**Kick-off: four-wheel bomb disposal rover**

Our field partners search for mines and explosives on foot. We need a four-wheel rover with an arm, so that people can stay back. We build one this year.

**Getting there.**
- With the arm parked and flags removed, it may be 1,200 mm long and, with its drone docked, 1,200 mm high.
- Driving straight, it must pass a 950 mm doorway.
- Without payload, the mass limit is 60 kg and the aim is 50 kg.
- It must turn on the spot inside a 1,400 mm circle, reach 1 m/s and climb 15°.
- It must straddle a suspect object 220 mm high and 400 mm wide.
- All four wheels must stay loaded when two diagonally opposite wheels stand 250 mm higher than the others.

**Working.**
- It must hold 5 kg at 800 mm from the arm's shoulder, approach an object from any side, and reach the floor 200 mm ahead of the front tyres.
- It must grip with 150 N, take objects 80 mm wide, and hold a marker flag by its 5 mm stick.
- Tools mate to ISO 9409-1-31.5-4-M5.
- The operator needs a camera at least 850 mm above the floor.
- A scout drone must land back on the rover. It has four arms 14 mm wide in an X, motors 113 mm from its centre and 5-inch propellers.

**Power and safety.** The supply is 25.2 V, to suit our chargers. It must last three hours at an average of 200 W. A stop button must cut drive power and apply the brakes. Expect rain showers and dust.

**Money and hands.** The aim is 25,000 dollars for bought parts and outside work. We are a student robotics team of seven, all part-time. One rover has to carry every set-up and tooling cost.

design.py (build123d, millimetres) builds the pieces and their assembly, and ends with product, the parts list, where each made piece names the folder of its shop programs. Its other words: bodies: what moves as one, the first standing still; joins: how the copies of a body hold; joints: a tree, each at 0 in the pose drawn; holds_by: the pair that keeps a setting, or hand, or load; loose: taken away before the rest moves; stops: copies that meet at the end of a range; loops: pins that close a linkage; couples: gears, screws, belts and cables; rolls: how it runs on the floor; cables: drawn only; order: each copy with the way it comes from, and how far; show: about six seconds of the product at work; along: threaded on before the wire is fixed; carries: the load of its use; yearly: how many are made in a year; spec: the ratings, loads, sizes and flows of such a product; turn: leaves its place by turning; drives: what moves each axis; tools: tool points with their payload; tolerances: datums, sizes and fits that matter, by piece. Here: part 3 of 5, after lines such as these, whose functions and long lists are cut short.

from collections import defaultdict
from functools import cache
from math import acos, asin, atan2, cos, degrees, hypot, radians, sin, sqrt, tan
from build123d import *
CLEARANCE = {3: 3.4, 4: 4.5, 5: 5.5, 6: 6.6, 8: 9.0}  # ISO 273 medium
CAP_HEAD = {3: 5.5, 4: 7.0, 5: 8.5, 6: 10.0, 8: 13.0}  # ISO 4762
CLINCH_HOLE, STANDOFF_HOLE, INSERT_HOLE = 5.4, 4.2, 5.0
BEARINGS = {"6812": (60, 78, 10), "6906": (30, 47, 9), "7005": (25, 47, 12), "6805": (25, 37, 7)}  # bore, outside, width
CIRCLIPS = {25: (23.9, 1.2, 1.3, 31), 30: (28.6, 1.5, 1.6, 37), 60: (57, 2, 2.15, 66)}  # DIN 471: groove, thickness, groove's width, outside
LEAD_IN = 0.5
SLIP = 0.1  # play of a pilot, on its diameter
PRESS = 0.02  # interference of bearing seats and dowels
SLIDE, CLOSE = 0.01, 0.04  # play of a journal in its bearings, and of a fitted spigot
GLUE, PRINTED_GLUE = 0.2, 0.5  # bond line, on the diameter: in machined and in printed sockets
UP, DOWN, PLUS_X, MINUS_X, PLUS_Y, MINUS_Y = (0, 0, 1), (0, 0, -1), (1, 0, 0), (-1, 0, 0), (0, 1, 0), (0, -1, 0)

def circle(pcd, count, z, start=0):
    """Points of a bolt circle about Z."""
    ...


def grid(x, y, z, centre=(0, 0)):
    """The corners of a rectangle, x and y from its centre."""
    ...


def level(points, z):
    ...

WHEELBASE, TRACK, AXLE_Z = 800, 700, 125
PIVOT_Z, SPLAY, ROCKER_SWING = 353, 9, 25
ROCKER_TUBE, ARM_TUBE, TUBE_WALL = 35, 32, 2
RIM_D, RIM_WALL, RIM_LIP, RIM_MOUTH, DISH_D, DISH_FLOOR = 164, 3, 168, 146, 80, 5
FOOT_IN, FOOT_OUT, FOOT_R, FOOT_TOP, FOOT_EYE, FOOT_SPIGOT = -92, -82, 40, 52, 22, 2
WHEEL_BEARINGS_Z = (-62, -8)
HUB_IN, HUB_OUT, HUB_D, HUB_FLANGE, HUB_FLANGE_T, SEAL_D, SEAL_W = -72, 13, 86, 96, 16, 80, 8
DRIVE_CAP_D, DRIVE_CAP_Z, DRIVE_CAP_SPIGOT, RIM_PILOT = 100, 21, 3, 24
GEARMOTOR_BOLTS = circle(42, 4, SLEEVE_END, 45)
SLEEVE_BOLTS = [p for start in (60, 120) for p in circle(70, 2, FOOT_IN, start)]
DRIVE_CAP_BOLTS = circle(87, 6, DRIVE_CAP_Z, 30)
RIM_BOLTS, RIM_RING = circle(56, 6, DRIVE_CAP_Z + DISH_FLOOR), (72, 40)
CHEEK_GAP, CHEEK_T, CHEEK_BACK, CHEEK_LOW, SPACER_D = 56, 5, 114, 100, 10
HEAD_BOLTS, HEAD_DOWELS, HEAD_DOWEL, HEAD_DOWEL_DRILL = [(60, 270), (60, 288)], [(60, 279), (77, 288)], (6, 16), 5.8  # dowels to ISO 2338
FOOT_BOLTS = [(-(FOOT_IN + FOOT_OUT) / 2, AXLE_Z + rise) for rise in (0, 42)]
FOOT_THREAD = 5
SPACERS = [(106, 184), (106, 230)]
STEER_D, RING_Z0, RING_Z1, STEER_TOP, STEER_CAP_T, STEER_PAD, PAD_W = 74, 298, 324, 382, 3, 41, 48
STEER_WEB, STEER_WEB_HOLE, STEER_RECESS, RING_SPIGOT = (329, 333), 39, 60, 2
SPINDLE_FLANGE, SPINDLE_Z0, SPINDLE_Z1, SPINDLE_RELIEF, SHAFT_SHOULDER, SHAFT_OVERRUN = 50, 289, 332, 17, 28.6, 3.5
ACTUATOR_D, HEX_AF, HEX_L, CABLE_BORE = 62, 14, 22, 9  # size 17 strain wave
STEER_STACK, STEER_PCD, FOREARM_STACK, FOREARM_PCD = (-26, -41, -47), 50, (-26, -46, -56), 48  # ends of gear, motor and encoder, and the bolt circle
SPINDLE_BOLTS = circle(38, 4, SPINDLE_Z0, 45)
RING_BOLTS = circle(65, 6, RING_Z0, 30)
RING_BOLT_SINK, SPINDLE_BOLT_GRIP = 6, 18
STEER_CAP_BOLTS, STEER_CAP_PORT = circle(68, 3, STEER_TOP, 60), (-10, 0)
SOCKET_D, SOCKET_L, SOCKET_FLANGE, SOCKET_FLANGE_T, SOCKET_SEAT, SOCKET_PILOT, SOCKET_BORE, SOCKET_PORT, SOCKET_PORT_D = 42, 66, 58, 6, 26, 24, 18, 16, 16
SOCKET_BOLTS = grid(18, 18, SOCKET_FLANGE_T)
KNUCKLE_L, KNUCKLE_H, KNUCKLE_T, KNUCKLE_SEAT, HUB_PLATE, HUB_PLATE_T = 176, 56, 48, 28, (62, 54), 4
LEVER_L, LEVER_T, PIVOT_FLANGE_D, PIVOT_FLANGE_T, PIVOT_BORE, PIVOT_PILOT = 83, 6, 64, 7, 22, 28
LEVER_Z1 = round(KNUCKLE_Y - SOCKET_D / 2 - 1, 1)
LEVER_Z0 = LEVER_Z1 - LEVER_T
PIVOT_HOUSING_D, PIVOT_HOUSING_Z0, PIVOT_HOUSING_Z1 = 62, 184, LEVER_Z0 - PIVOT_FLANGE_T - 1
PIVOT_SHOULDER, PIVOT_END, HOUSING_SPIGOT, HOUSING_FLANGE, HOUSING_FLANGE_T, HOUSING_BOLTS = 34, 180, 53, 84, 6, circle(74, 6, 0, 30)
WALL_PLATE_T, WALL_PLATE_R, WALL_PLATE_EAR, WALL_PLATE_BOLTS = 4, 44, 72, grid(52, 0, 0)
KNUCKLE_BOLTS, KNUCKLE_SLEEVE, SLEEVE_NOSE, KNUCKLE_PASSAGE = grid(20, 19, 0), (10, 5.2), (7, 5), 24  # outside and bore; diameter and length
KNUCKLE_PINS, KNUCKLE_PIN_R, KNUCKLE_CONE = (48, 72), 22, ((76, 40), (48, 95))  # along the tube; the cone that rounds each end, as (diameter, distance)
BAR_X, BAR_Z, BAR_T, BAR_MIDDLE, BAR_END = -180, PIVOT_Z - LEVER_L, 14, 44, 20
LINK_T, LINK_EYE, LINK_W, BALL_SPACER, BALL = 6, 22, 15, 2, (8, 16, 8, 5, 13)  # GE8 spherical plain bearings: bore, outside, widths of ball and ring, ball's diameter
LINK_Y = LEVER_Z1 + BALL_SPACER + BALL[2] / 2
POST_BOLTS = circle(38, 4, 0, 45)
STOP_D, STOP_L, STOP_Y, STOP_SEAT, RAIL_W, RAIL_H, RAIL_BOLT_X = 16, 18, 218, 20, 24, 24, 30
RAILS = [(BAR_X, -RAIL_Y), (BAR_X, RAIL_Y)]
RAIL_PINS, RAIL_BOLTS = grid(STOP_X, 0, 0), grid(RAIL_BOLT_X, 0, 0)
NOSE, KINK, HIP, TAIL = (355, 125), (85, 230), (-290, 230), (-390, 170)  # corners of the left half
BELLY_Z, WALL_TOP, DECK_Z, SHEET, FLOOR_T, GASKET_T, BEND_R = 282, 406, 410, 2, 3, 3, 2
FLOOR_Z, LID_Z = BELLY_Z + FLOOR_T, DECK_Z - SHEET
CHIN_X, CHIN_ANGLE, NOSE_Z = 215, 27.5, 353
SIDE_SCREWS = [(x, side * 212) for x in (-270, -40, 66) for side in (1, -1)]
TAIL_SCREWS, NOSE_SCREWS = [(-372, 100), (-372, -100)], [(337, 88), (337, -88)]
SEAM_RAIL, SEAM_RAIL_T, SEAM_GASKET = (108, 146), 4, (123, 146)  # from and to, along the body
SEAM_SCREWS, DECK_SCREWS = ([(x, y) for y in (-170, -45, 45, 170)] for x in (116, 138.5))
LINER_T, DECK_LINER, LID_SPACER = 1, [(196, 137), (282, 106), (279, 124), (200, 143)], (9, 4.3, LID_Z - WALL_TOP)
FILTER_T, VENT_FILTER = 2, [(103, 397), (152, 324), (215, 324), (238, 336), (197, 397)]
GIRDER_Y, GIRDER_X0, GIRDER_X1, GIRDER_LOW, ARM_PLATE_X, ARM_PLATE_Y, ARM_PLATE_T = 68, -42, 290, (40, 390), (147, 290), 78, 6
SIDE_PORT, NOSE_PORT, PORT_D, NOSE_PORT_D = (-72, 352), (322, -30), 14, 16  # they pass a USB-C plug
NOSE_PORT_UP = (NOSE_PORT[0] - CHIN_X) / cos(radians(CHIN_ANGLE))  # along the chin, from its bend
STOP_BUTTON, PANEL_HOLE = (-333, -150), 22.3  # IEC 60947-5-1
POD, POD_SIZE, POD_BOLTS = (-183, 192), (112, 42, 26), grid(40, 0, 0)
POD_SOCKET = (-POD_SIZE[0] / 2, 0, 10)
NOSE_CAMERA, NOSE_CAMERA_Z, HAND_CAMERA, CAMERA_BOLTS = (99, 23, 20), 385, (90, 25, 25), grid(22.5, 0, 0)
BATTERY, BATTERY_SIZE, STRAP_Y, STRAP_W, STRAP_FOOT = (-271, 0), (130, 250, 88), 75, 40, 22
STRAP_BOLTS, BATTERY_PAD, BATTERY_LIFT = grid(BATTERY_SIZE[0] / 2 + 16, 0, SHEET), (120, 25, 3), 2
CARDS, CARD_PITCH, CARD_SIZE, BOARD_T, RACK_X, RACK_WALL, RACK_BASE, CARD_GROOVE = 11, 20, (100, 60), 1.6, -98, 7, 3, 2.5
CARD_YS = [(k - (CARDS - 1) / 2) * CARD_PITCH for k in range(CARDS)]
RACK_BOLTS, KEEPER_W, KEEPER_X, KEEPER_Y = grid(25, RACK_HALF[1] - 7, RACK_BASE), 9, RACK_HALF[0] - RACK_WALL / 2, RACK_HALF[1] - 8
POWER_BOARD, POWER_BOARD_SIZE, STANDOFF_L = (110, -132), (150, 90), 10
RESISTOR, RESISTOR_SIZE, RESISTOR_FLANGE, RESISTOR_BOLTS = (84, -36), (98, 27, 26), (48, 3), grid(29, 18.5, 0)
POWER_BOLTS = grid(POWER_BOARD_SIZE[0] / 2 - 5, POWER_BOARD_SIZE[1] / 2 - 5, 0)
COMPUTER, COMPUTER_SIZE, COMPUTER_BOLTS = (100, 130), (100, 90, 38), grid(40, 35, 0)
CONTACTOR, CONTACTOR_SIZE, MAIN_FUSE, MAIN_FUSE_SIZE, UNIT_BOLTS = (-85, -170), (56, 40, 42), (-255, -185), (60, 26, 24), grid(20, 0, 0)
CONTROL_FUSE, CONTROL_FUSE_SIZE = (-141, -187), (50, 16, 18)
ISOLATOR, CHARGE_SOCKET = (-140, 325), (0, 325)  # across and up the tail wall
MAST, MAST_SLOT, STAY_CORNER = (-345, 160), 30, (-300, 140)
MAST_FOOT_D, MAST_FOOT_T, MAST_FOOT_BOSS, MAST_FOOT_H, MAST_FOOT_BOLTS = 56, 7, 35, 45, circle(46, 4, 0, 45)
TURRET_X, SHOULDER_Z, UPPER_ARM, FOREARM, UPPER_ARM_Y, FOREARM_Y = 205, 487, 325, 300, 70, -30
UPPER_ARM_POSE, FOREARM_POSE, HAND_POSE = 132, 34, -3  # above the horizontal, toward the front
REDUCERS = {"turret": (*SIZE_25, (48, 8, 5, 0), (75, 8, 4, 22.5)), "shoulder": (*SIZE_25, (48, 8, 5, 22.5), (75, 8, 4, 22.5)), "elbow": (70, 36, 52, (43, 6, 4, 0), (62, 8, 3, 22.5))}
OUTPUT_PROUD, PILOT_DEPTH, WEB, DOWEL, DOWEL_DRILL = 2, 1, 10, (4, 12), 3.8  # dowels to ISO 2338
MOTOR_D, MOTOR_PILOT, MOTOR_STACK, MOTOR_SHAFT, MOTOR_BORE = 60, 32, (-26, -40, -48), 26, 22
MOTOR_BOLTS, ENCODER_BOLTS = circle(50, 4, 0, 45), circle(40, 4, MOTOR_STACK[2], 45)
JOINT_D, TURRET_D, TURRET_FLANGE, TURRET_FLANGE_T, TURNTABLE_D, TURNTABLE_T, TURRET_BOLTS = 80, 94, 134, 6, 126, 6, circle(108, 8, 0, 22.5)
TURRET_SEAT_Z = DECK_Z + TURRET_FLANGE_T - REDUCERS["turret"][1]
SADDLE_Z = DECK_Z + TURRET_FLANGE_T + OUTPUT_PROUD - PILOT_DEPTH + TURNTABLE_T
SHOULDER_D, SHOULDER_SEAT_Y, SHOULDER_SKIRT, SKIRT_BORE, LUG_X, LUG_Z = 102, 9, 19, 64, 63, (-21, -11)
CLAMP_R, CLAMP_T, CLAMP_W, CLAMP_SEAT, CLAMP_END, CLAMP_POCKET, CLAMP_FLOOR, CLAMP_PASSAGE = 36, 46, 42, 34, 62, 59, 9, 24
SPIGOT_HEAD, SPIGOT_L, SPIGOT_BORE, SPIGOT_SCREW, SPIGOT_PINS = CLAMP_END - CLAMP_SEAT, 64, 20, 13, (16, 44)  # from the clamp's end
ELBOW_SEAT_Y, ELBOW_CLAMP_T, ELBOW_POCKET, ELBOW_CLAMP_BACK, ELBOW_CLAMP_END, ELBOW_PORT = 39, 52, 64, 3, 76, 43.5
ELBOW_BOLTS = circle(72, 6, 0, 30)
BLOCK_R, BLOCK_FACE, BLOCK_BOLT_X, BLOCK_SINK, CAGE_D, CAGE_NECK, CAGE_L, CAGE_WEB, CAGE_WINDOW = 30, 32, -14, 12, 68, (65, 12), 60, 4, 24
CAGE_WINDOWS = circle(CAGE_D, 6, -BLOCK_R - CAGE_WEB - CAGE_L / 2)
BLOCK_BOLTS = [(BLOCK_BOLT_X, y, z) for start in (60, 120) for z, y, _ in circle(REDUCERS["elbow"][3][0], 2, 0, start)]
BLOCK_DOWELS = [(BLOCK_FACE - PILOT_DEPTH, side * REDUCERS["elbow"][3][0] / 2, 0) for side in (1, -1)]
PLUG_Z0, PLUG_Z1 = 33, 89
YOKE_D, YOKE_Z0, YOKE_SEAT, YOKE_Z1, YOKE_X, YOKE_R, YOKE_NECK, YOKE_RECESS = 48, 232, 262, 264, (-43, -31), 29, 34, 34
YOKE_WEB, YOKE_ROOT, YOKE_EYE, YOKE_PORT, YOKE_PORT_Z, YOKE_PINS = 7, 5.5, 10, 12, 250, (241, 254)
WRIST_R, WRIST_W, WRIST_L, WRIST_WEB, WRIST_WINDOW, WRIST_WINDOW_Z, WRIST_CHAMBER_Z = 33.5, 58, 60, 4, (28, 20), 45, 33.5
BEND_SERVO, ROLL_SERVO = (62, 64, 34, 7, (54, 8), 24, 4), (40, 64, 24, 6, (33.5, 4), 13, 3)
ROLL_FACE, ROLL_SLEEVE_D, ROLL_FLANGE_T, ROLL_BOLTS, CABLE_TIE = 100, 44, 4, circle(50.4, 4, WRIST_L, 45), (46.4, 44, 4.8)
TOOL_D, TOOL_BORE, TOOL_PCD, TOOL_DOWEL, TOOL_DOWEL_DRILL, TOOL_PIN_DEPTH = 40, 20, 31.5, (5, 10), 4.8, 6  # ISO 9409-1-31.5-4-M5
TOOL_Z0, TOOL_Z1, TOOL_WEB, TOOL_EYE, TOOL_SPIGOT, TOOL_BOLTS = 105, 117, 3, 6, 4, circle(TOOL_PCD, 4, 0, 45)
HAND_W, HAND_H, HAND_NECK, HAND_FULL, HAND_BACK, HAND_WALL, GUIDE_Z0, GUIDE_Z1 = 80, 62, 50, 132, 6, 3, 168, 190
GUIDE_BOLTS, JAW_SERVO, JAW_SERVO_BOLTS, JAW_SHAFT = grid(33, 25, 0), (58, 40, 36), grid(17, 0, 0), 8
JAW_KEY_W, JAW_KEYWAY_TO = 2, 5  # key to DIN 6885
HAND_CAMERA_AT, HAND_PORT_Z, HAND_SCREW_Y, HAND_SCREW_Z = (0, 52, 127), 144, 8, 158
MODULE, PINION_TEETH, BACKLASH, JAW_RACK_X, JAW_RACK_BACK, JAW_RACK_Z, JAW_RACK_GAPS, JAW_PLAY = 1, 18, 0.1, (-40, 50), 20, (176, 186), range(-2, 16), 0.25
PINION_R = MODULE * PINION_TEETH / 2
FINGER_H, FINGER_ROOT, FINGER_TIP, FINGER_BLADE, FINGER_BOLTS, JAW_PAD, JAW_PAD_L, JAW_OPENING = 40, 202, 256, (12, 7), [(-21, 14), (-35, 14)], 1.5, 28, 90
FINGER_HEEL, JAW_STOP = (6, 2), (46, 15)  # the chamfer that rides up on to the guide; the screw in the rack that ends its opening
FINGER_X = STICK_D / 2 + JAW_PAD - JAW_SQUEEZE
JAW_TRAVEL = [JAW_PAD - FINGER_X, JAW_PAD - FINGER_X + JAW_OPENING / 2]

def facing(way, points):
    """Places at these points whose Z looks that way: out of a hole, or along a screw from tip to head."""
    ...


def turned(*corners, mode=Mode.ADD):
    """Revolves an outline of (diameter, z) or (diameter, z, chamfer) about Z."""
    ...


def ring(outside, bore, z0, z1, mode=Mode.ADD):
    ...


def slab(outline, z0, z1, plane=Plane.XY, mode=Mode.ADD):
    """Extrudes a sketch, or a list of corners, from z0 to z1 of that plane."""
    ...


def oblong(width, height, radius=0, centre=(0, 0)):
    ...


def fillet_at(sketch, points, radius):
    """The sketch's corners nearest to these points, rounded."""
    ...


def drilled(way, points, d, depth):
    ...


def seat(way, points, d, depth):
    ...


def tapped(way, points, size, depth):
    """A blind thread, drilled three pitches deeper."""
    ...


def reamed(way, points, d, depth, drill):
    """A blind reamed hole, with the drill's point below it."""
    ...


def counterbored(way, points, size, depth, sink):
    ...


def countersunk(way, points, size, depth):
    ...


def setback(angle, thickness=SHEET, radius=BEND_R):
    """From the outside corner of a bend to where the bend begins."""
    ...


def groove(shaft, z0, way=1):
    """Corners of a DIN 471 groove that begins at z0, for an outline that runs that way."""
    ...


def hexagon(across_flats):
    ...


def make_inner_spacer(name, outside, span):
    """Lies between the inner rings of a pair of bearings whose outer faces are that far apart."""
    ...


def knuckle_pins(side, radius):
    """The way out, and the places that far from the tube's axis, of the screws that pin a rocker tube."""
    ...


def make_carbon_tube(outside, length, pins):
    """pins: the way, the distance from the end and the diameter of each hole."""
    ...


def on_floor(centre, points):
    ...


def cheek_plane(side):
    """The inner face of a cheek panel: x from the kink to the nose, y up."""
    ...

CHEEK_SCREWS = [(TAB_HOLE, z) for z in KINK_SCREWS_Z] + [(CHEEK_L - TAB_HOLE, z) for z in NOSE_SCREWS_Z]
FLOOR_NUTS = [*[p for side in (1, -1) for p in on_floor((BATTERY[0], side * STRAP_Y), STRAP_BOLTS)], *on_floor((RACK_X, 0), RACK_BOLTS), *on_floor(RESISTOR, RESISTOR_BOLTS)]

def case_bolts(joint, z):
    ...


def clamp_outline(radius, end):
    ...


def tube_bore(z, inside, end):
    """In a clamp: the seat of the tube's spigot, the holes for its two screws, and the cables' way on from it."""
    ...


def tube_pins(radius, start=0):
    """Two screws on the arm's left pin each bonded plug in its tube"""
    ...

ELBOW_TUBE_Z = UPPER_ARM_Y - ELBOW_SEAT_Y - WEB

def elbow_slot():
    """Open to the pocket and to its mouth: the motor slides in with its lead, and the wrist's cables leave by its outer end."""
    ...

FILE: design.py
@cache
def make_elbow_clamp():
    with BuildPart() as clamp:
        slab(clamp_outline(JOINT_D / 2, ELBOW_CLAMP_END), 0, ELBOW_CLAMP_T)
        seat(DOWN, [(0, 0, 0)], ELBOW_POCKET, ELBOW_CLAMP_T - ELBOW_CLAMP_BACK)
        counterbored(UP, level(ELBOW_BOLTS, ELBOW_CLAMP_T), 3, ELBOW_CLAMP_T, ELBOW_CLAMP_BACK)
        tube_bore(ELBOW_TUBE_Z, 25, ELBOW_CLAMP_END)
        slab(elbow_slot(), 0, ELBOW_TUBE_Z, mode=Mode.SUBTRACT)
    return clamp.part


@cache
def make_elbow_housing():
    case, length = REDUCERS["elbow"][:2]
    with BuildPart() as housing:
        turned((MOTOR_PILOT, -WEB, LEAD_IN), (MOTOR_D + 1, -WEB), (MOTOR_D + 1, -WEB - 2), (ELBOW_POCKET - SLIP, -WEB - 2, LEAD_IN), (ELBOW_POCKET - SLIP, -WEB), (JOINT_D, -WEB, LEAD_IN),
               (JOINT_D, length - 1, 1.5), (case, length - 1, LEAD_IN), (case, 0), (MOTOR_PILOT, 0))
        tapped(UP, case_bolts("elbow", 0), 3, 6.5)
        countersunk(UP, MOTOR_BOLTS, 4, WEB)
        tapped(DOWN, level(ELBOW_BOLTS, -WEB), 3, 7)
    return housing.part


# ================================================================ forearm: z runs from the elbow's axis to the wrist, x to the left
def block_outline():
    with BuildSketch() as outline:
        Circle(BLOCK_R)
        Rectangle(BLOCK_FACE, 2 * BLOCK_R, align=(Align.MIN, Align.CENTER))
    return outline.sketch


@cache
def make_elbow_block():
    _, outside, width = BEARINGS["6805"]
    with BuildPart() as block:
        slab(block_outline(), -BLOCK_R, BLOCK_R)
        drilled(UP, [(0, 0, BLOCK_R)], SHAFT_SHOULDER + 1.4, 2 * BLOCK_R)
        for end in (1, -1):
            seat((0, 0, end), [(0, 0, end * BLOCK_R)], outside - PRESS, width)
            drilled((0, 0, end), [(0, 0, end * BLOCK_R)], outside - 4, width + 1)
        counterbored(UP, circle(FOREARM_PCD, 4, BLOCK_R), 4, 2 * BLOCK_R, BLOCK_SINK)
        seat(PLUS_X, [(BLOCK_FACE, 0, 0)], REDUCERS["elbow"][2], PILOT_DEPTH)
        reamed(PLUS_X, BLOCK_DOWELS, DOWEL[0] - PRESS, DOWEL[1] / 2, DOWEL_DRILL)
        counterbored(MINUS_X, [(-BLOCK_R, y, z) for _, y, z in BLOCK_BOLTS], 4, BLOCK_R + BLOCK_FACE, BLOCK_R + BLOCK_BOLT_X)
    return block.part


@cache
def make_roll_cage():
    face, (neck, length) = -BLOCK_R - CAGE_WEB, CAGE_NECK  # the neck clears the elbow's reducer
    with BuildPart() as cage:
        turned((34, -BLOCK_R), (neck, -BLOCK_R, 1.5), (neck, -BLOCK_R - length), (CAGE_D, -BLOCK_R - length, 1), (CAGE_D, -BLOCK_R - CAGE_L, LEAD_IN),
               (ACTUATOR_D, -BLOCK_R - CAGE_L, LEAD_IN), (ACTUATOR_D, face), (34, face))
        drilled(UP, circle(FOREARM_PCD, 4, -BLOCK_R), CLEARANCE[4], CAGE_WEB)
        for x, y, z in CAGE_WINDOWS:
            drilled((x, y, 0), [(x, y, z)], CAGE_WINDOW, 8)
    return cage.part


@cache
def make_roll_spindle():
    shaft, end, plug = BEARINGS["6805"][0] - SLIDE, -BLOCK_R - SHAFT_OVERRUN, ARM_TUBE - 2 * TUBE_WALL - GLUE
    with BuildPart() as spindle:
        turned((SPINDLE_RELIEF, PLUG_Z1, 1), (plug, PLUG_Z1, 1), (plug, PLUG_Z0), (ARM_TUBE, PLUG_Z0), (ARM_TUBE, BLOCK_R + 1), (SHAFT_SHOULDER, BLOCK_R + 1), (SHAFT_SHOULDER, BLOCK_R), (shaft, BLOCK_R),
               *groove(shaft, -BLOCK_R, -1), (shaft, end, LEAD_IN), (HEX_AF, end, LEAD_IN), (HEX_AF, end + HEX_L), (SPINDLE_RELIEF, end + HEX_L))
        slab(hexagon(HEX_AF), end, end + HEX_L, mode=Mode.SUBTRACT)
        drilled(PLUS_X, tube_pins(plug / 2, PLUG_Z0), 3, plug / 2)
    return spindle.part


def make_roll_spacer():
    return make_inner_spacer("6805", SHAFT_SHOULDER, 2 * BLOCK_R)


def make_forearm_tube():
    pins = [(PLUS_X, at, CLEARANCE[3]) for at in SPIGOT_PINS] + [(PLUS_X, z - PLUG_Z0, 4.1) for z in YOKE_PINS]
    return make_carbon_tube(ARM_TUBE, YOKE_SEAT - PLUG_Z0, (*pins, (MINUS_Y, YOKE_PORT_Z - PLUG_Z0, YOKE_PORT)))


def across(points, x, z=0):
    """Points of a bolt circle, turned to lie about X."""
    return [(x, p[1], z + p[0]) for p in points]


YOKE_BOLTS = across(circle(BEND_SERVO[5], 6, 0, 30), YOKE_X[1] - YOKE_WEB, FOREARM)


def yoke_profile():
    """Seen from above: the socket, and the cheek that stands on from its side."""
    (outer, inner), end = YOKE_X, FOREARM + YOKE_R
    with BuildSketch() as outline:
        Polygon((YOKE_D / 2, YOKE_Z0), (YOKE_D / 2, YOKE_Z1), (inner, YOKE_Z1), (inner, end), (outer, end), (outer, YOKE_Z1), (-YOKE_D / 2, YOKE_Z0 + 10), (-YOKE_D / 2, YOKE_Z0), align=None)
        fillet_at(outline, [(inner, YOKE_Z1), (-YOKE_D / 2, YOKE_Z0 + 10)], YOKE_ROOT)
    return outline.sketch


def yoke_cheek():
    """Seen along the wrist's axis: an octagon on a neck."""
    flat, neck = YOKE_R * tan(radians(22.5)), YOKE_NECK / 2
    waist = FOREARM - flat - YOKE_R + neck
    half = [(neck, YOKE_Z0), (neck, waist), (YOKE_R, FOREARM - flat), (YOKE_R, FOREARM + flat), (flat, FOREARM + YOKE_R)]
    with BuildSketch() as outline:
        Polygon(*half, *[(-y, z) for y, z in reversed(half)], align=None)
        fillet_at(outline, [(neck, waist), (-neck, waist)], 10.5)
        fillet_at(outline, [(side * y, z) for y, z in half[2:] for side in (1, -1)], 4)
    return outline.sketch


def yoke_socket():
    """Seen along the forearm."""
    with BuildSketch() as outline:
        Circle(YOKE_D / 2)
        Rectangle(-YOKE_X[0], YOKE_NECK, align=(Align.MAX, Align.CENTER))
        fillet(outline.vertices().filter_by(lambda v: YOKE_X[0] + 1 < v.X < 0), 10.5)
    return outline.sketch

@cache
def make_wrist_yoke():
    """One piece of aluminium from the tube to the bend servo's flange, which is screwed straight to it."""
    outer, inner = YOKE_X
    with BuildPart() as yoke:
        slab(yoke_socket(), YOKE_Z0, YOKE_Z1)
        slab(yoke_cheek(), outer, inner + YOKE_ROOT, Plane.YZ)
        slab(yoke_profile(), -YOKE_R, YOKE_R, Plane.XZ, Mode.INTERSECT)
        seat(DOWN, [(0, 0, YOKE_Z0)], ARM_TUBE + GLUE, YOKE_SEAT - YOKE_Z0)
        drilled(MINUS_Y, [(0, -YOKE_D / 2, YOKE_PORT_Z)], YOKE_PORT, YOKE_D / 2)  # the cable leaves downward
        drilled(PLUS_X, [(YOKE_D / 2, 0, z) for z in YOKE_PINS], 4, YOKE_D / 2)
        drilled(MINUS_X, [(outer, 0, FOREARM)], YOKE_RECESS, inner - YOKE_WEB - outer)
        seat(PLUS_X, [(inner, 0, FOREARM)], BEND_SERVO[2], PILOT_DEPTH)
        drilled(MINUS_X, [(inner - YOKE_WEB, 0, FOREARM)], YOKE_EYE, YOKE_WEB)
        drilled(MINUS_X, YOKE_BOLTS, CLEARANCE[4], YOKE_WEB)
    return yoke.part


# ================================================================ wrist and hand: z runs from the wrist's axis to the fingertips, y up
@cache
def make_wrist_servo(sizes, which):
    case, length, output, proud, case_bolt_circle, output_pcd, thread = sizes
    bore = min(CABLE_BORE, output_pcd - 7)
    with BuildPart() as servo:
        if which == "case":
            turned((bore, -length), (case - SLIP, -length, 1), (case - SLIP, 0, LEAD_IN), (output + 0.1, 0), (output + 0.1, -10), (bore, -10))
            drilled(UP, circle(*case_bolt_circle, 0), 3, 8)
        else:
            turned((bore, -9.8), (output - SLIP, -9.8), (output - SLIP, proud, LEAD_IN), (bore, proud))
            drilled(UP, circle(output_pcd, 6, proud, 30), thread, 9)
    return servo.part


def wrist_outline():
    with BuildSketch() as outline:
        Circle(WRIST_R)
        Rectangle(2 * WRIST_R, WRIST_L, align=(Align.CENTER, Align.MIN))
    return outline.sketch


def wrist_window():
    return oblong(*WRIST_WINDOW, 5.5, (0, WRIST_WINDOW_Z))


@cache
def make_wrist_housing():
    half = WRIST_W / 2
    with BuildPart() as housing:
        slab(wrist_outline(), -half, half, Plane.YZ)
        seat(PLUS_X, [(half, 0, 0)], BEND_SERVO[0], WRIST_W - WRIST_WEB)
        drilled(MINUS_X, [(-half, 0, 0)], BEND_SERVO[2] + 1, WRIST_WEB)
        countersunk(MINUS_X, across(circle(*BEND_SERVO[4], 0), -half), 3, WRIST_WEB)
        seat(UP, [(0, 0, WRIST_L)], ROLL_SERVO[0], WRIST_L - WRIST_CHAMBER_Z)
        slab(wrist_window(), -half, half, Plane.YZ, Mode.SUBTRACT)
        tapped(UP, ROLL_BOLTS, 3, 7)
    return housing.part


@cache
def make_roll_sleeve():
    case, _, output, _, bolt_circle, _, _ = ROLL_SERVO
    flange, end = WRIST_L + ROLL_FLANGE_T, ROLL_FACE + WRIST_WEB
    with BuildPart() as sleeve:
        turned((case, WRIST_L, LEAD_IN), (WRIST_W, WRIST_L), (WRIST_W, flange, LEAD_IN), (ROLL_SLEEVE_D, flange), (ROLL_SLEEVE_D, end, LEAD_IN), (output + 1, end), (output + 1, ROLL_FACE), (case, ROLL_FACE))
        drilled(DOWN, ROLL_BOLTS, CLEARANCE[3], ROLL_FLANGE_T)
        countersunk(UP, circle(*bolt_circle, end), 3, WRIST_WEB)
    return sleeve.part


TOOL_SCREWS, TOOL_PIN = circle(ROLL_SERVO[5], 6, TOOL_Z0 + PILOT_DEPTH + TOOL_WEB, 30), (TOOL_PCD / 2, 0, TOOL_Z1)


@cache
def make_tool_flange():
    output, floor = ROLL_SERVO[2], TOOL_Z0 + PILOT_DEPTH
    with BuildPart() as tool:
        turned((TOOL_EYE, floor), (output, floor), (output, TOOL_Z0, LEAD_IN), (TOOL_D, TOOL_Z0, LEAD_IN), (TOOL_D, TOOL_Z1, LEAD_IN), (TOOL_BORE, TOOL_Z1, LEAD_IN), (TOOL_BORE, floor + TOOL_WEB), (TOOL_EYE, floor + TOOL_WEB))
        drilled(UP, TOOL_SCREWS, CLEARANCE[3], TOOL_WEB)
        drilled(UP, level(TOOL_BOLTS, TOOL_Z1), 5, TOOL_Z1 - TOOL_Z0)
        reamed(UP, [TOOL_PIN], TOOL_DOWEL[0], TOOL_PIN_DEPTH, TOOL_DOWEL_DRILL)
    return tool.part


def hand_screws(side, x, z=HAND_SCREW_Z):
    """Two screws through each side of the shell steady the jaw servo."""
    return [(side * x, y, z) for y in (HAND_SCREW_Y, -HAND_SCREW_Y)]


def hand_body(inset, z0):
    with BuildPart() as body:
        for z, width, height in ((z0, HAND_NECK, HAND_NECK), (HAND_FULL, HAND_W, HAND_H)):
            with BuildSketch(Plane.XY.offset(z)):
                RectangleRounded(width - 2 * inset, height - 2 * inset, 8 - inset)
        loft()
        slab(oblong(HAND_W - 2 * inset, HAND_H - 2 * inset, 8 - inset), HAND_FULL, GUIDE_Z0)
    return body.part


@cache
def make_hand_shell():
    _, lens_y, lens_z = HAND_CAMERA_AT
    with BuildPart() as shell:
        add(hand_body(0, TOOL_Z1))
        slab([(HAND_H / 2 - 6, lens_z - 5), (lens_y - HAND_CAMERA[1] / 2, lens_z - 5), (lens_y - HAND_CAMERA[1] / 2, lens_z + 20), (HAND_H / 2 - 6, lens_z + 30)], -20, 20, Plane.YZ)
        slab(oblong(60, 26, 4, (0, lens_y - 5)), lens_z - 5, lens_z)  # the camera's back plate
        add(hand_body(HAND_WALL, TOOL_Z1 + HAND_BACK), mode=Mode.SUBTRACT)
        with BuildSketch(Plane.XY.offset(HAND_FULL)):
            with Locations(*GUIDE_BOLTS):
                Circle(5.2)
        extrude(amount=GUIDE_Z0 - HAND_FULL)
        turned((0, TOOL_Z1 - TOOL_SPIGOT), (TOOL_BORE - 2 * SLIP, TOOL_Z1 - TOOL_SPIGOT, LEAD_IN), (TOOL_BORE - 2 * SLIP, TOOL_Z1), (0, TOOL_Z1))
        drilled(DOWN, [TOOL_PIN], TOOL_DOWEL[0] + GLUE, TOOL_DOWEL[1] / 2)
        drilled(UP, level(GUIDE_BOLTS, GUIDE_Z0), INSERT_HOLE, 9)
        drilled(DOWN, level(TOOL_BOLTS, TOOL_Z1), CLEARANCE[5], HAND_BACK)
        drilled(DOWN, [(x, lens_y, lens_z - 5) for x, _, _ in CAMERA_BOLTS], CLEARANCE[3], 5)
        for side in (1, -1):
            slab(oblong(2 * HAND_SCREW_Y + 10, 10, 4, (0, HAND_SCREW_Z)), *sorted((side * JAW_SERVO[0] / 2, side * (HAND_W / 2 - 1))), Plane.YZ)
            drilled((side, 0, 0), hand_screws(side, HAND_W / 2), CLEARANCE[3], (HAND_W - JAW_SERVO[0]) / 2)
        seat(MINUS_X, [(-HAND_W / 2, 0, HAND_PORT_Z)], CABLE_BORE, HAND_WALL + 1)  # for the cable
    return shell.part


JAW_BOSS = (JAW_RACK_X[0], -16, 9)  # from, to and height of the finger's foot, which runs in the guide's slot


@cache
def make_jaw_guide():
    z0, z1 = JAW_RACK_Z
    tips, slot_end, stop = PINION_R - MODULE, JAW_BOSS[1] + FINGER_X - JAW_PAD, JAW_STOP[0] - CAP_HEAD[3] / 2 - JAW_TRAVEL[1]
    with BuildPart() as guide:
        slab(oblong(HAND_W, HAND_H, 8), GUIDE_Z0, GUIDE_Z1)
        for side in (1, -1):
            slab(oblong(HAND_W, JAW_RACK_BACK - tips + 2 * JAW_PLAY, centre=(0, side * (JAW_RACK_BACK + tips) / 2)), z0 - JAW_PLAY, z1 + JAW_PLAY, mode=Mode.SUBTRACT)
            slab(oblong(HAND_W, JAW_BOSS[2] + 2 * JAW_PLAY, centre=(side * (slot_end - HAND_W / 2), side * FINGER_BOLTS[0][1])), z1, GUIDE_Z1, mode=Mode.SUBTRACT)
            slab(oblong(HAND_W, CAP_HEAD[3] + 1, centre=(side * (stop + HAND_W / 2), side * JAW_STOP[1])), z1, GUIDE_Z1, mode=Mode.SUBTRACT)
        seat(DOWN, [(0, 0, GUIDE_Z0)], 2 * PINION_R + 4, z1 + 1 - GUIDE_Z0)
        counterbored(UP, level(GUIDE_BOLTS, GUIDE_Z1), 4, GUIDE_Z1 - GUIDE_Z0, 8)
        counterbored(UP, level(JAW_SERVO_BOLTS, GUIDE_Z1), 3, GUIDE_Z1 - GUIDE_Z0, 16)
    return guide.part


@cache
def make_jaw_servo(which):
    with BuildPart() as servo:
        if which == "case":
            slab(oblong(*JAW_SERVO[:2], 3), -JAW_SERVO[2], 0)
            drilled(UP, JAW_SERVO_BOLTS, 3, 8)
            for side in (1, -1):
                drilled((side, 0, 0), hand_screws(side, JAW_SERVO[0] / 2, HAND_SCREW_Z - GUIDE_Z0), 3, 7)
            drilled(UP, [(0, 0, 0)], JAW_SHAFT + 0.1, 20)
        else:
            ring(JAW_SHAFT - 0.02, 0, -19.8, JAW_RACK_Z[1] - GUIDE_Z0)
            slab(oblong(JAW_KEY_W, JAW_KEY_W - 0.02, centre=(JAW_KEYWAY_TO - 0.2 - JAW_KEY_W / 2, 0)), 2, JAW_RACK_Z[1] - GUIDE_Z0 - 1)
    return servo.part


PINION_HUB, PINION_SCREW_Z = 14, GUIDE_Z0 + 4.5


@cache
def make_pinion():
    pressure = radians(20)
    base, root, tip = PINION_R * cos(pressure), PINION_R - 1.25 * MODULE, PINION_R + MODULE
    involute = lambda r: tan(a := acos(min(base / r, 1))) - a
    half = lambda r: degrees((radians(90) * MODULE - BACKLASH / 2) / (2 * PINION_R) + involute(PINION_R) - involute(r))
    polar = lambda r, angle: circle(2 * r, 1, 0, angle)[0][:2]
    with BuildPart() as pinion:
        with BuildSketch(Plane.XY.offset(JAW_RACK_Z[0])):
            with BuildLine():
                for k in range(PINION_TEETH):
                    middle, step = 360 * k / PINION_TEETH, 360 / PINION_TEETH
                    for side in (-1, 1):
                        Line(polar(root, middle + side * half(base)), polar(base, middle + side * half(base)))
                        ThreePointArc(*[polar(r, middle + side * half(r)) for r in (base, PINION_R + MODULE / 5, tip)])
                    ThreePointArc(*[polar(tip, middle + side * half(tip)) for side in (-1, 0, 1)])
                    ThreePointArc(*[polar(root, a) for a in (middle + half(base), middle + step / 2, middle + step - half(base))])
            make_face()
        extrude(amount=JAW_RACK_Z[1] - JAW_RACK_Z[0])
        ring(PINION_HUB, 0, GUIDE_Z0 + 1, JAW_RACK_Z[0])
        ring(JAW_SHAFT, 0, GUIDE_Z0, JAW_RACK_Z[1], Mode.SUBTRACT)
        slab(oblong(JAW_KEYWAY_TO, JAW_KEY_W, centre=(JAW_KEYWAY_TO / 2, 0)), GUIDE_Z0, JAW_RACK_Z[1], mode=Mode.SUBTRACT)
        drilled(MINUS_X, [(-PINION_HUB / 2, 0, PINION_SCREW_Z)], 3, PINION_HUB / 2)
    return pinion.part


RACK_GAP_XS = [k * radians(180) * MODULE for k in JAW_RACK_GAPS]


@cache
def make_jaw_rack():
    flank, half = tan(radians(20)), radians(45) * MODULE + BACKLASH / 2
    tips, roots = PINION_R - MODULE, PINION_R + 1.25 * MODULE
    with BuildPart() as rack:
        with BuildSketch(Plane.XY.offset(JAW_RACK_Z[0])):
            Polygon((JAW_RACK_X[0], tips), (JAW_RACK_X[1], tips), (JAW_RACK_X[1], JAW_RACK_BACK), (JAW_RACK_X[0], JAW_RACK_BACK), align=None)
            with Locations(*[(x, 0) for x in RACK_GAP_XS]):
                Polygon((-half - MODULE * flank, tips), (half + MODULE * flank, tips), (half - 1.25 * MODULE * flank, roots), (-half + 1.25 * MODULE * flank, roots), align=None, mode=Mode.SUBTRACT)
        extrude(amount=JAW_RACK_Z[1] - JAW_RACK_Z[0])
        drilled(UP, level(FINGER_BOLTS, JAW_RACK_Z[1]), 4, JAW_RACK_Z[1] - JAW_RACK_Z[0])
        drilled(UP, level([JAW_STOP], JAW_RACK_Z[1]), 3, JAW_RACK_Z[1] - JAW_RACK_Z[0])
    return rack.part


@cache
def make_finger():
    back, face = GUIDE_Z1 + 0.5, -FINGER_X
    with BuildPart() as finger:
        side = [(JAW_BOSS[0], back), (face - FINGER_HEEL[0], back), (face, back + FINGER_HEEL[1]), (face, FINGER_TIP),
                (face - FINGER_BLADE[1] + 3, FINGER_TIP), (face - FINGER_BLADE[1], FINGER_TIP - 4), (face - FINGER_BLADE[0], FINGER_ROOT), (JAW_BOSS[0], FINGER_ROOT)]
        slab(side, -FINGER_H / 2, FINGER_H / 2, Plane.XZ)
        slab(oblong(FINGER_H, 2 * (FINGER_TIP - back), 5, (0, back)), JAW_BOSS[0], 0, Plane.YZ, Mode.INTERSECT)
        slab(oblong(JAW_BOSS[1] - JAW_BOSS[0], JAW_BOSS[2], centre=((JAW_BOSS[0] + JAW_BOSS[1]) / 2, FINGER_BOLTS[0][1])), JAW_RACK_Z[1], back)
        drilled(UP, level(FINGER_BOLTS, FINGER_ROOT), CLEARANCE[4], FINGER_ROOT - JAW_RACK_Z[1])
    return finger.part


@cache
def make_jaw_pad():
    with BuildPart() as pad:
        slab(oblong(FINGER_H - 4, JAW_PAD_L, 3), 0, JAW_PAD)
    return pad.part


# ================================================================ where each piece goes, and in which order
places, bodies, joins, fasteners = defaultdict(list), defaultdict(list, body=[]), [], {}
# Cap screws are of grade 12.9. Every machine screw without a lock nut is set with thread-locking compound, for which the joins have no word
SCREW_KINDS = {"Cap screw": "ISO4762", "Button screw": "ISO7380", "Countersunk screw": "ISO10642", "Set screw": "ISO4026"}


def way_of(at, way):
    return [round(v, 6) for v in (Location((0, 0, 0), at.orientation) * Pos(*way)).position]


def point_of(at, point=(0, 0, 0)):
    return [round(v, 4) for v in (at * Pos(*point)).position]


def last(piece, back=0):
    """The name of the copy that was placed last, or so many before it."""
    return f"{piece}-{len(places[piece]) - back}"


def join(how, piece, *others):
    joins.extend([last(piece), other if "-" in other else last(other), how] for other in others)


class Bench:
    """A sub-assembly. Each call places copies, gives them to a body, and adds the step that puts them on."""

    def __init__(self, name):
        self.name, self.steps = name, []

    def put(self, parts, at, way=UP, travel=60, **words):
        """parts: the body of each piece. Several are the parts of one bought unit, and share its frame."""
        for piece, body in parts.items():
            places[piece].append(at)
            bodies[body].append(last(piece))
        self.steps.append({"put": [last(piece) for piece in parts], **(words or {"from": way_of(at, way), "travel": travel})})

    def each(self, piece, body, at, way, points, travel=30, press_in=None, via=()):
        """Small parts that go in along their own axes, in one step. via: their way on out of the tub."""
        names, out = [], way_of(at, way)
        for spot in facing(way, points):
            places[piece].append(at * spot)
            names.append(last(piece))
            if press_in:
                join("press", piece, press_in)
        bodies[body] += names
        self.steps.append({"put": names, **({"path": [[travel * v for v in out], *via]} if via else {"from": out, "travel": travel})})

    def screws(self, kind, size, length, body, at, way, points, via=()):
        piece = f"{kind} M{size}x{length}"
        fasteners[piece] = {"bought": f"{SCREW_KINDS[kind]} M{size}x{length}", "finish": "zinc steel" if kind == "Cap screw" else "stainless steel"}
        self.each(piece, body, at, way, points, length + (30 if via else 10), via=via)

    def bearing(self, name, inner, outer, at, way, housing):
        """Its outer ring is pressed in; the shaft slides through its inner ring."""
        self.put({f"Bearing {name} inner ring": inner, f"Bearing {name} outer ring": outer}, at, way, 40)
        join("press", f"Bearing {name} outer ring", housing)

    def take(self, other, at=None, way=UP, travel=60, **words):
        self.steps += [{"group": other.name, "steps": other.steps}, {"put": ["@" + other.name], **(words or {"from": way_of(at, way), "travel": travel})}]


HERE = Location()
SIDES = {"right": -1, "left": 1}
CORNERS = {f"{end} {side}": (x, y) for side, y in SIDES.items() for end, x in (("front", 1), ("rear", -1))}
PIVOT = {side: Rot(0, 0, 90 + 90 * y) * Pos(0, 0, PIVOT_Z) * Rot(90, 0, 0) for side, y in SIDES.items()}
BRACKET = {corner: Pos(x * WHEELBASE / 2, y * TRACK / 2) * Rot(0, 0, 90 + 90 * y) for corner, (x, y) in CORNERS.items()}
WHEEL = {corner: at * Pos(0, 0, AXLE_Z) * Rot(90, 0, 0) for corner, at in BRACKET.items()}
STEERING = {corner: Pos(x * WHEELBASE / 2, y * TRACK / 2) * Rot(0, 0, 90 + 90 * x + x * y * SPLAY) for corner, (x, y) in CORNERS.items()}
CARD = [Plane((RACK_X, y - BOARD_T / 2, FLOOR_Z + RACK_BASE + CARD_SIZE[1] / 2), MINUS_X, PLUS_Y).location for y in CARD_YS]
BOARD = Pos(*POWER_BOARD, BELLY_Z + STANDOFF_L)


def heading(angle):
    return Vector(cos(radians(angle)), 0, sin(radians(angle)))


SHOULDER = Vector(TURRET_X, 0, SHOULDER_Z)
ELBOW = SHOULDER + heading(UPPER_ARM_POSE) * UPPER_ARM
WRIST = ELBOW + heading(FOREARM_POSE) * FOREARM + Vector(0, FOREARM_Y)
TURRET_DRIVE = Pos(TURRET_X, 0, TURRET_SEAT_Z)
SADDLE = Pos(TURRET_X, 0, SADDLE_Z)
SHOULDER_DRIVE = Plane(SHOULDER + Vector(0, SHOULDER_SEAT_Y), MINUS_X, PLUS_Y).location
SHOULDER_CLAMP = Plane(SHOULDER + Vector(0, UPPER_ARM_Y - CLAMP_T / 2), heading(UPPER_ARM_POSE), PLUS_Y).location
ELBOW_CLAMP = Plane(ELBOW + Vector(0, ELBOW_SEAT_Y + WEB), -heading(UPPER_ARM_POSE), PLUS_Y).location
ELBOW_DRIVE = Plane(ELBOW + Vector(0, ELBOW_SEAT_Y), -heading(UPPER_ARM_POSE), MINUS_Y).location
FORE = Plane(ELBOW + Vector(0, FOREARM_Y), PLUS_Y, heading(FOREARM_POSE)).location
HAND = Plane(WRIST, PLUS_Y, heading(HAND_POSE)).location


def build_tub(rover):
    """The tub is TIG welded, then powder coated, and takes its clinch nuts last."""
    rover.put({"Floor": "body"}, HERE)
    for y in (-GIRDER_Y, GIRDER_Y + FLOOR_T):
        rover.put({"Girder": "body"}, Plane.XZ.offset(-y).location, PLUS_Y)
        join("weld", "Girder", "Floor")
    rover.put({"Cross tube": "body"}, PIVOT["right"], UP, 330)
    join("weld", "Cross tube", "Girder-1", "Girder-2")
    rover.put({"Arm plate": "body"}, Pos(0, 0, LID_Z - ARM_PLATE_T))
    join("weld", "Arm plate", "Girder-1", "Girder-2")
    for side, y in SIDES.items():
        rover.put({"Pivot boss": "body"}, PIVOT[side])
        join("weld", "Pivot boss", "Cross tube")
        rover.put({f"Side wall {side}": "body"}, HERE, (0, y, 0))
        join("weld", f"Side wall {side}", "Floor", "Pivot boss")
    rover.put({"Tail wall": "body"}, HERE, MINUS_X)
    join("weld", "Tail wall", "Floor", "Side wall left", "Side wall right")
    rover.put({"Mast stay": "body"}, Pos(0, 0, WALL_TOP - FLOOR_T))
    join("weld", "Mast stay", "Tail wall", "Side wall left")
    rover.put({"Nose wall": "body"}, HERE, PLUS_X)
    join("weld", "Nose wall", "Floor")
    for side, y in SIDES.items():
        wall, cheek, inside = f"Side wall {side}", cheek_plane(y), level(CHEEK_SCREWS, y * SHEET)
        rover.each("Clinch nut", "body", HERE, DOWN, level([p for p in SIDE_SCREWS if p[1] * y > 0], WALL_TOP - SHEET), 10, wall, via=[[0, -30 * y, 0], [0, 0, 40]])
        rover.each("Clinch nut", "body", PIVOT[side], DOWN, level(WALL_PLATE_BOLTS, KINK[1] - SHEET), 40, wall, via=[[0, 0, 80]])
        rover.each("Clinch nut", "body", cheek.location, (0, 0, y), inside[:2], 10, wall)
        rover.each("Clinch nut", "body", cheek.location, (0, 0, y), inside[2:], 10, "Nose wall")
        rover.each("Wall bush", "body", HERE, (0, y, 0), [(SIDE_PORT[0], y * KINK[1], SIDE_PORT[1])], 10, wall)
    chin = Pos(CHIN_X, 0, BELLY_Z) * Rot(0, -CHIN_ANGLE, 0)
    rover.each("Chin bush", "body", chin, DOWN, [(setback(CHIN_ANGLE, FLOOR_T, FLOOR_T) + NOSE_PORT_UP, NOSE_PORT[1], 0)], 10, "Floor")
    rover.each("Clinch nut", "body", HERE, DOWN, level(TAIL_SCREWS, WALL_TOP - SHEET), 10, "Tail wall")
    rover.each("Clinch nut", "body", HERE, DOWN, level(NOSE_SCREWS, WALL_TOP - SHEET), 10, "Nose wall")
    rover.each("Clinch nut", "body", HERE, DOWN, level(FLOOR_NUTS, BELLY_Z), 10, "Floor")
    for spot in on_floor(POWER_BOARD, POWER_BOLTS):
        rover.put({"Standoff": "body"}, Pos(spot[0], spot[1], BELLY_Z), DOWN, 15)
        join("press", "Standoff", "Floor")


def build_differential(rover):
    post, bar = Pos(BAR_X, 0), Bench("differential bar")
    rover.put({"Bar post": "body"}, post)
    rover.screws("Button screw", 5, 10, "body", post, DOWN, level(POST_BOLTS, BELLY_Z))
    bar.put({"Differential bar": "bar"}, post * Pos(0, 0, BAR_Z - BAR_T / 2))
    bar.put({"Bar bush": "bar"}, post * Pos(0, 0, BAR_Z + BAR_T / 2))
    join("press", "Bar bush", "Differential bar")
    rover.take(bar, HERE, DOWN, 30)
    end = BAR_Z - BAR_T / 2 - 0.2
    rover.each("Large washer", "body", post, DOWN, [(0, 0, end)])
    rover.screws("Button screw", 8, 12, "body", post, DOWN, [(0, 0, end - 2)])
    for (side, y), centre in zip(SIDES.items(), RAILS):
        at, rail = Pos(*centre, FLOOR_Z), Bench(f"stop rail {side}")
        rail.put({"Stop rail": "body"}, at)
        for pin in RAIL_PINS:
            rail.put({"Bar stop": "body"}, at * Pos(*pin), DOWN)
        rail.screws("Button screw", 6, 12, "body", at, UP, level(RAIL_PINS, RAIL_H))
        rover.take(rail, path=[[0, 0, 25], [0, -45 * y, 0], [0, 0, 130]])
        rover.screws("Button screw", 6, 12, "body", at, DOWN, level(RAIL_BOLTS, -FLOOR_T))


def build_steering_unit(corner, rocker):
    at, bracket = STEERING[corner], f"bracket {corner}"
    unit, top = Bench(f"steering unit {corner}"), Bench(f"steering drive {corner}")
    top.put({"Steering housing": rocker}, at)
    top.put({"Actuator gear": rocker, "Actuator shaft": bracket, "Actuator motor": rocker, "Actuator encoder": rocker}, at * Pos(0, 0, STEER_WEB[1]) * Rot(180, 0, 0), DOWN, 80)
    drives.append({"joint": f"steer {corner}", "by": [last("Actuator motor"), last("Actuator shaft")], "rated": 16, "peak": 37, "speed": 60})
    top.screws("Countersunk screw", 4, 12, rocker, at, DOWN, circle(STEER_PCD, 4, STEER_WEB[0]))
    top.put({"Steering cap": rocker}, at * Pos(0, 0, STEER_TOP))
    top.screws("Button screw", 3, 8, rocker, at, UP, level(STEER_CAP_BOLTS, STEER_TOP + STEER_CAP_T))
    top.each("Cap grommet", rocker, at, UP, level([STEER_CAP_PORT], STEER_TOP + STEER_CAP_T), 10, "Steering cap")
    unit.put({"Steering ring": rocker}, at)
    unit.bearing("7005", bracket, rocker, at * Pos(0, 0, RING_Z0), DOWN, "Steering ring")
    unit.put({"Steering spacer": bracket}, at * Pos(0, 0, RING_Z0), UP, 30)
    unit.bearing("7005", bracket, rocker, at * Pos(0, 0, RING_Z1 - BEARINGS["7005"][2]), UP, "Steering ring")
    unit.put({"Steering spindle": bracket}, BRACKET[corner], DOWN)
    unit.put({"Shaft nut": bracket}, at * Pos(0, 0, RING_Z1), UP, 15)
    places["Actuator shaft"][-1] = BRACKET[corner] * Pos(0, 0, STEER_WEB[1]) * Rot(180, 0, 0)
    unit.take(top, at, UP, 40)
    join("glue", "Actuator shaft", "Steering spindle")  # retaining compound fills the play of the hexagon
    unit.screws("Cap screw", 3, 25, rocker, at, DOWN, level(RING_BOLTS, RING_Z0 + RING_BOLT_SINK))
    socket = at * Plane((STEER_PAD, 0, PIVOT_Z), PLUS_Y, PLUS_X).location
    unit.put({"Tube socket": rocker}, socket)
    unit.screws("Cap screw", 4, 14, rocker, socket, UP, SOCKET_BOLTS)
    for side in (1, -1):
        unit.each("Socket bush", rocker, socket, (0, side, 0), [(0, side * SOCKET_D / 2, SOCKET_PORT)], 10, "Tube socket")
    return unit


def build_rocker(rover, side):
    at, rocker, link = PIVOT[side], f"rocker {side}", f"link {side}"
    pivot = Bench(f"pivot {side}")
    pivot.put({"Pivot housing": "body"}, at)
    pivot.bearing("6906", rocker, "body", at * Pos(0, 0, PIVOT_HOUSING_Z0), DOWN, "Pivot housing")
    pivot.put({"Pivot spacer": rocker}, at * Pos(0, 0, PIVOT_HOUSING_Z0), UP, 80)
    pivot.bearing("6906", rocker, "body", at * Pos(0, 0, PIVOT_HOUSING_Z1 - BEARINGS["6906"][2]), UP, "Pivot housing")
    pivot.put({"Wall plate": "body"}, at * Pos(0, 0, KINK[1]))
    pivot.put({"Pivot shaft": rocker}, at, UP, 90)
    pivot.put({"Circlip 30": rocker}, at * Pos(0, 0, PIVOT_HOUSING_Z0 - CIRCLIPS[30][1]), DOWN, 10)
    rover.take(pivot, at, UP, 70)
    rover.screws("Cap screw", 5, 20, "body", at, UP, level(HOUSING_BOLTS, KINK[1] + WALL_PLATE_T))
    rover.screws("Button screw", 4, 10, "body", at, UP, level(WALL_PLATE_BOLTS, KINK[1] + WALL_PLATE_T))
    rover.put({"Rocker lever": rocker}, at * Pos(0, 0, LEVER_Z0))
    beam = Bench(f"rocker beam {side}")  # bonded with epoxy in a jig that holds both steering axes upright
    beam.put({"Knuckle": rocker}, at)
    for x, y, _ in KNUCKLE_BOLTS:
        beam.put({"Knuckle sleeve": rocker}, at * Pos(x, y, LEVER_Z1))
        join("glue", "Knuckle sleeve", "Knuckle")
    for corner in (f"front {side}", f"rear {side}"):
        ahead = -CORNERS[corner][0] * SIDES[side]
        beam.put({"Rocker tube": rocker}, STEERING[corner] * Plane((STEER_PAD + SOCKET_SEAT, 0, PIVOT_Z), (0, ahead, 0), PLUS_X).location, DOWN, 80)
        beam.take(build_steering_unit(corner, rocker), STEERING[corner], MINUS_X, 60)
        join("glue", "Rocker tube", "Knuckle", "Tube socket")
        beam.each("Tapping screw", rocker, at, *knuckle_pins(ahead, KNUCKLE_PIN_R))
    rover.take(beam, at, UP, 40)
    join("press", "Rocker lever", *[last("Knuckle sleeve", back) for back in range(len(KNUCKLE_BOLTS))])
    rover.put({"Hub plate": rocker}, at * Pos(0, 0, LEVER_Z1 + KNUCKLE_T))
    rover.screws("Cap screw", 5, 65, rocker, at, UP, level(KNUCKLE_BOLTS, LEVER_Z1 + KNUCKLE_T + HUB_PLATE_T))
    rod, ends = Bench(f"link with its balls {side}"), {rocker: (0, -LEVER_L), "bar": (-SIDES[side] * BAR_X, -LEVER_L)}
    rod.put({"Link": link}, at * Pos(ends["bar"][0] / 2, -LEVER_L, LINK_Y - LINK_T / 2))
    for body, end in ends.items():
        rod.put({"Link bearing ball": body, "Link bearing ring": link}, at * Pos(*end, LINK_Y), UP, 15)
        join("press", "Link bearing ring", "Link")
        rover.put({"Ball spacer": body}, at * Pos(*end, LEVER_Z1))
    rover.take(rod, at, UP, 20)
    for body, end in ends.items():
        rover.screws("Cap screw", BALL[0], 25, body, at, UP, [(*end, LINK_Y + BALL[2] / 2)])
    rover.each("Link nut", rocker, at, DOWN, [(*ends[rocker], LEVER_Z0)])  # it backs the short thread in the lever

def build_corner(rover, corner):
    at, axle, bracket, wheel = BRACKET[corner], WHEEL[corner], f"bracket {corner}", f"wheel {corner}"
    rover.put({"Bracket head": bracket}, at, DOWN)
    rover.screws("Cap screw", 5, 25, bracket, at, DOWN, level(SPINDLE_BOLTS, SPINDLE_Z0 - SPINDLE_BOLT_GRIP))
    drive, hub, tyre = Bench(f"wheel drive {corner}"), Bench(f"hub {corner}"), Bench(f"tyre on its rim {corner}")
    drive.put({"Motor sleeve": bracket}, axle)
    drive.put({"Wheel gearhead": bracket, "Wheel shaft": wheel, "Wheel motor": bracket, "Wheel brake": bracket}, axle, DOWN, 120)
    drives.append({"joint": wheel, "by": [last("Wheel gearhead"), last("Wheel shaft")], "rated": 13, "peak": 30, "speed": 534, "brake": True})
    drive.screws("Countersunk screw", 4, 16, bracket, axle, UP, GEARMOTOR_BOLTS)
    drive.put({"Bracket foot": bracket}, axle, DOWN)
    drive.screws("Cap screw", 4, 18, bracket, axle, DOWN, SLEEVE_BOLTS)
    drive.each("Eye grommet", bracket, axle, DOWN, [(0, 0, FOOT_IN)], 10, "Bracket foot")
    drive.put({"Wheel plug": bracket}, axle, DOWN, 20)
    join("press", "Wheel plug", "Wheel brake")  # it is plugged in and locked by hand
    hub.put({"Wheel hub": wheel}, axle)
    hub.bearing("6812", bracket, wheel, axle * Pos(0, 0, WHEEL_BEARINGS_Z[0]), DOWN, "Wheel hub")
    hub.put({"Bearing spacer": bracket}, axle, UP, 80)
    hub.bearing("6812", bracket, wheel, axle * Pos(0, 0, WHEEL_BEARINGS_Z[1]), UP, "Wheel hub")
    hub.put({"Lip seal": wheel}, axle * Pos(0, 0, HUB_IN + SEAL_W) * Rot(180, 0, 0))
    join("press", "Lip seal", "Wheel hub")
    drive.take(hub, axle, UP, 110)
    drive.put({"Circlip 60": bracket}, axle * Pos(0, 0, WHEEL_BEARINGS_Z[1] + BEARINGS["6812"][2]), UP, 30)
    drive.put({"Drive cap": wheel}, axle)
    drive.screws("Countersunk screw", 4, 16, wheel, axle, UP, DRIVE_CAP_BOLTS)
    for side in (1, -1):
        drive.put({"Bracket cheek": bracket}, at * Plane((side * (CHEEK_GAP + CHEEK_T) / 2 - CHEEK_T / 2, 0, 0), PLUS_Y, PLUS_X).location, (0, 0, side))
        if side > 0:
            for y, z in SPACERS:
                drive.put({"Bracket spacer": bracket}, at * Plane((-CHEEK_GAP / 2, y, z), PLUS_Y, PLUS_X).location, DOWN)
        face = side * (CHEEK_GAP / 2 + CHEEK_T)
        drive.screws("Cap screw", FOOT_THREAD, 14, bracket, at, (side, 0, 0), [(face, y, z) for y, z in FOOT_BOLTS])
        drive.screws("Button screw", 4, 12, bracket, at, (side, 0, 0), [(face, y, z) for y, z in SPACERS])
    rover.take(drive, at, PLUS_Y, 50)
    for side in (1, -1):
        face = side * (CHEEK_GAP / 2 + CHEEK_T)
        rover.each("Bracket dowel", bracket, at, (side, 0, 0), [(face - side * HEAD_DOWEL[1], y, z) for y, z in HEAD_DOWELS], press_in="Bracket head")
        rover.screws("Cap screw", 6, 16, bracket, at, (side, 0, 0), [(face, y, z) for y, z in HEAD_BOLTS])
    tyre.put({"Rim": wheel}, axle)
    tyre.put({"Tyre": wheel}, axle, DOWN, 160)
    join("glue", "Tyre", "Rim")
    rover.take(tyre, axle, UP, 130)
    rover.put({"Rim ring": wheel}, axle * Pos(0, 0, DRIVE_CAP_Z + DISH_FLOOR))
    rover.screws("Button screw", 5, 16, wheel, axle, UP, level(RIM_BOLTS, DRIVE_CAP_Z + DISH_FLOOR + SHEET))


def build_electrics(rover):
    floor = lambda centre: Pos(*centre, FLOOR_Z)
    for piece, spot in (("Isolator", ISOLATOR), ("Charge socket", CHARGE_SOCKET)):
        rover.put({piece: "body"}, Plane((TAIL[0], *spot), z_dir=MINUS_X).location)
        rover.each("Panel nut", "body", HERE, PLUS_X, [(TAIL[0] + SHEET, *spot)], 50, via=[[0, 0, 110]])
    rover.put({"Mast foot": "body"}, floor(MAST), path=[[0, 0, 12], [25, -55, 0], [0, 0, 130]])
    rover.put({"Mast post": "body"}, Pos(*MAST), UP, 130)
    join("glue", "Mast foot", "Mast post", "Floor")  # epoxy round the post, sealant under the foot
    rover.screws("Button screw", 5, 10, "body", floor(MAST), DOWN, level(MAST_FOOT_BOLTS, -FLOOR_T))
    for y in (STRAP_Y, -STRAP_Y):
        rover.put({"Battery pad": "body"}, floor((BATTERY[0], y)), UP, 130)
        join("glue", "Battery pad", "Floor")
    rover.put({"Battery": "body"}, floor(BATTERY) * Pos(0, 0, BATTERY_LIFT), UP, 150)  # the straps squeeze its pads by a third
    for y in (STRAP_Y, -STRAP_Y):
        rover.put({"Battery strap": "body"}, floor((BATTERY[0], y)), UP, 130)
        rover.screws("Cap screw", 4, 8, "body", floor((BATTERY[0], y)), UP, STRAP_BOLTS)
    for piece, centre, bolts in (("Computer", COMPUTER, COMPUTER_BOLTS), ("Contactor", CONTACTOR, UNIT_BOLTS), ("Main fuse", MAIN_FUSE, UNIT_BOLTS), ("Control fuse", CONTROL_FUSE, UNIT_BOLTS)):
        rover.put({piece: "body"}, floor(centre), UP, 130)
        rover.screws("Button screw", 4, 8, "body", floor(centre), DOWN, level(bolts, -FLOOR_T))
    rover.put({"Brake resistor": "body"}, floor(RESISTOR), UP, 130)
    rover.screws("Button screw", 4, 10, "body", floor(RESISTOR), UP, level(RESISTOR_BOLTS, RESISTOR_FLANGE[1]))
    rover.put({"Power board": "body"}, BOARD, UP, 130)
    rover.screws("Button screw", 3, 6, "body", BOARD, UP, level(POWER_BOLTS, BOARD_T))
    rack, top = floor((RACK_X, 0)), RACK_BASE + CARD_SIZE[1] + 0.3
    rover.put({"Card rack": "body"}, rack, UP, 130)
    rover.screws("Cap screw", 4, 8, "body", rack, UP, RACK_BOLTS)
    for card in CARD:
        rover.put({"Driver card": "body"}, card, PLUS_Y, 70)
    for x in (KEEPER_X, -KEEPER_X):
        rover.put({"Card keeper": "body"}, rack * Pos(x, 0, top))
    rover.each("Tapping screw", "body", rack, UP, grid(KEEPER_X, KEEPER_Y, top + SHEET))
    camera = Plane((NOSE[0], 0, NOSE_CAMERA_Z), PLUS_Y, PLUS_X).location
    rover.put({"Nose camera": "body", "Nose camera window": "body"}, camera)
    rover.screws("Cap screw", 3, 6, "body", camera, DOWN, level(CAMERA_BOLTS, -SHEET), via=[[0, 0, 40]])


def build_covers(rover):
    for side, y in SIDES.items():
        at, cheek = cheek_plane(y).location, Bench(f"cheek {side}")
        cheek.put({"Cheek panel": "body"}, at * Pos(0, 0, -SHEET * (y > 0)))
        cheek.put({"Vent filter": "body"}, at * Pos(0, 0, -FILTER_T * (y < 0)), (0, 0, y), 10)
        join("glue", "Vent filter", "Cheek panel")
        rover.take(cheek, at, (0, 0, -y), 25)
        rover.screws("Button screw", 4, 8, "body", at, (0, 0, -y), level(CHEEK_SCREWS, -y * SHEET))
    rail = Bench("seam rail with its nuts")
    rail.put({"Seam rail": "body"}, Pos(0, 0, WALL_TOP - SEAM_RAIL_T))
    rail.each("Clinch nut", "body", HERE, DOWN, level(SEAM_SCREWS + DECK_SCREWS, WALL_TOP - SEAM_RAIL_T), 10, "Seam rail")
    rover.take(rail, HERE)
    rover.put({"Gasket": "body"}, Pos(0, 0, (WALL_TOP + LID_Z - GASKET_T) / 2), UP, 200)  # lid and deck squeeze it by a third, down to the spacers
    rover.each("Lid spacer", "body", HERE, UP, level(SIDE_SCREWS + TAIL_SCREWS + NOSE_SCREWS + SEAM_SCREWS + DECK_SCREWS, WALL_TOP))
    deck = Bench("deck with its liners")
    deck.put({"Deck": "body"}, Pos(0, 0, LID_Z))
    for turn, way in ((0, DOWN), (180, UP)):
        deck.put({"Deck liner": "body"}, Pos(0, 0, LID_Z - LINER_T / 2) * Rot(turn, 0, 0) * Pos(0, 0, -LINER_T / 2), way)
        join("glue", "Deck liner", "Deck")
    rover.take(deck, HERE)
    rover.screws("Button screw", 4, 8, "body", HERE, UP, level(NOSE_SCREWS, DECK_Z))
    rover.screws("Button screw", 4, 10, "body", HERE, UP, level(DECK_SCREWS, DECK_Z))


def build_lid(rover):
    """The lid goes on last, and comes off with arm and mast in place."""
    lid = Bench("lid with its fittings")
    lid.put({"Lid": "body"}, Pos(0, 0, LID_Z))
    lid.put({"Lid liner": "body"}, Pos(0, 0, LID_Z - LINER_T), DOWN)
    join("glue", "Lid liner", "Lid")
    lid.put({"Stop button": "body"}, Pos(*STOP_BUTTON, DECK_Z))
    lid.put({"Panel nut": "body"}, Pos(*STOP_BUTTON, LID_Z) * Rot(180, 0, 0))
    for piece, y in (("Radio modem", -1), ("Satellite receiver", 1)):
        pod = Pos(POD[0], y * POD[1], DECK_Z)
        lid.put({piece: "body"}, pod)
        lid.screws("Button screw", 3, 6, "body", pod, DOWN, level(POD_BOLTS, -SHEET))
        lid.put({"Pod plug": "body"}, pod * Plane(POD_SOCKET, z_dir=MINUS_X).location)
        join("press", "Pod plug", piece)  # it is plugged in and locked by hand
    rover.take(lid, path=[[0, 0, 45], [0, -700, 0]])
    rover.screws("Button screw", 4, 8, "body", HERE, UP, level(SIDE_SCREWS + TAIL_SCREWS, DECK_Z))
    rover.screws("Button screw", 4, 10, "body", HERE, UP, level(SEAM_SCREWS, DECK_Z))
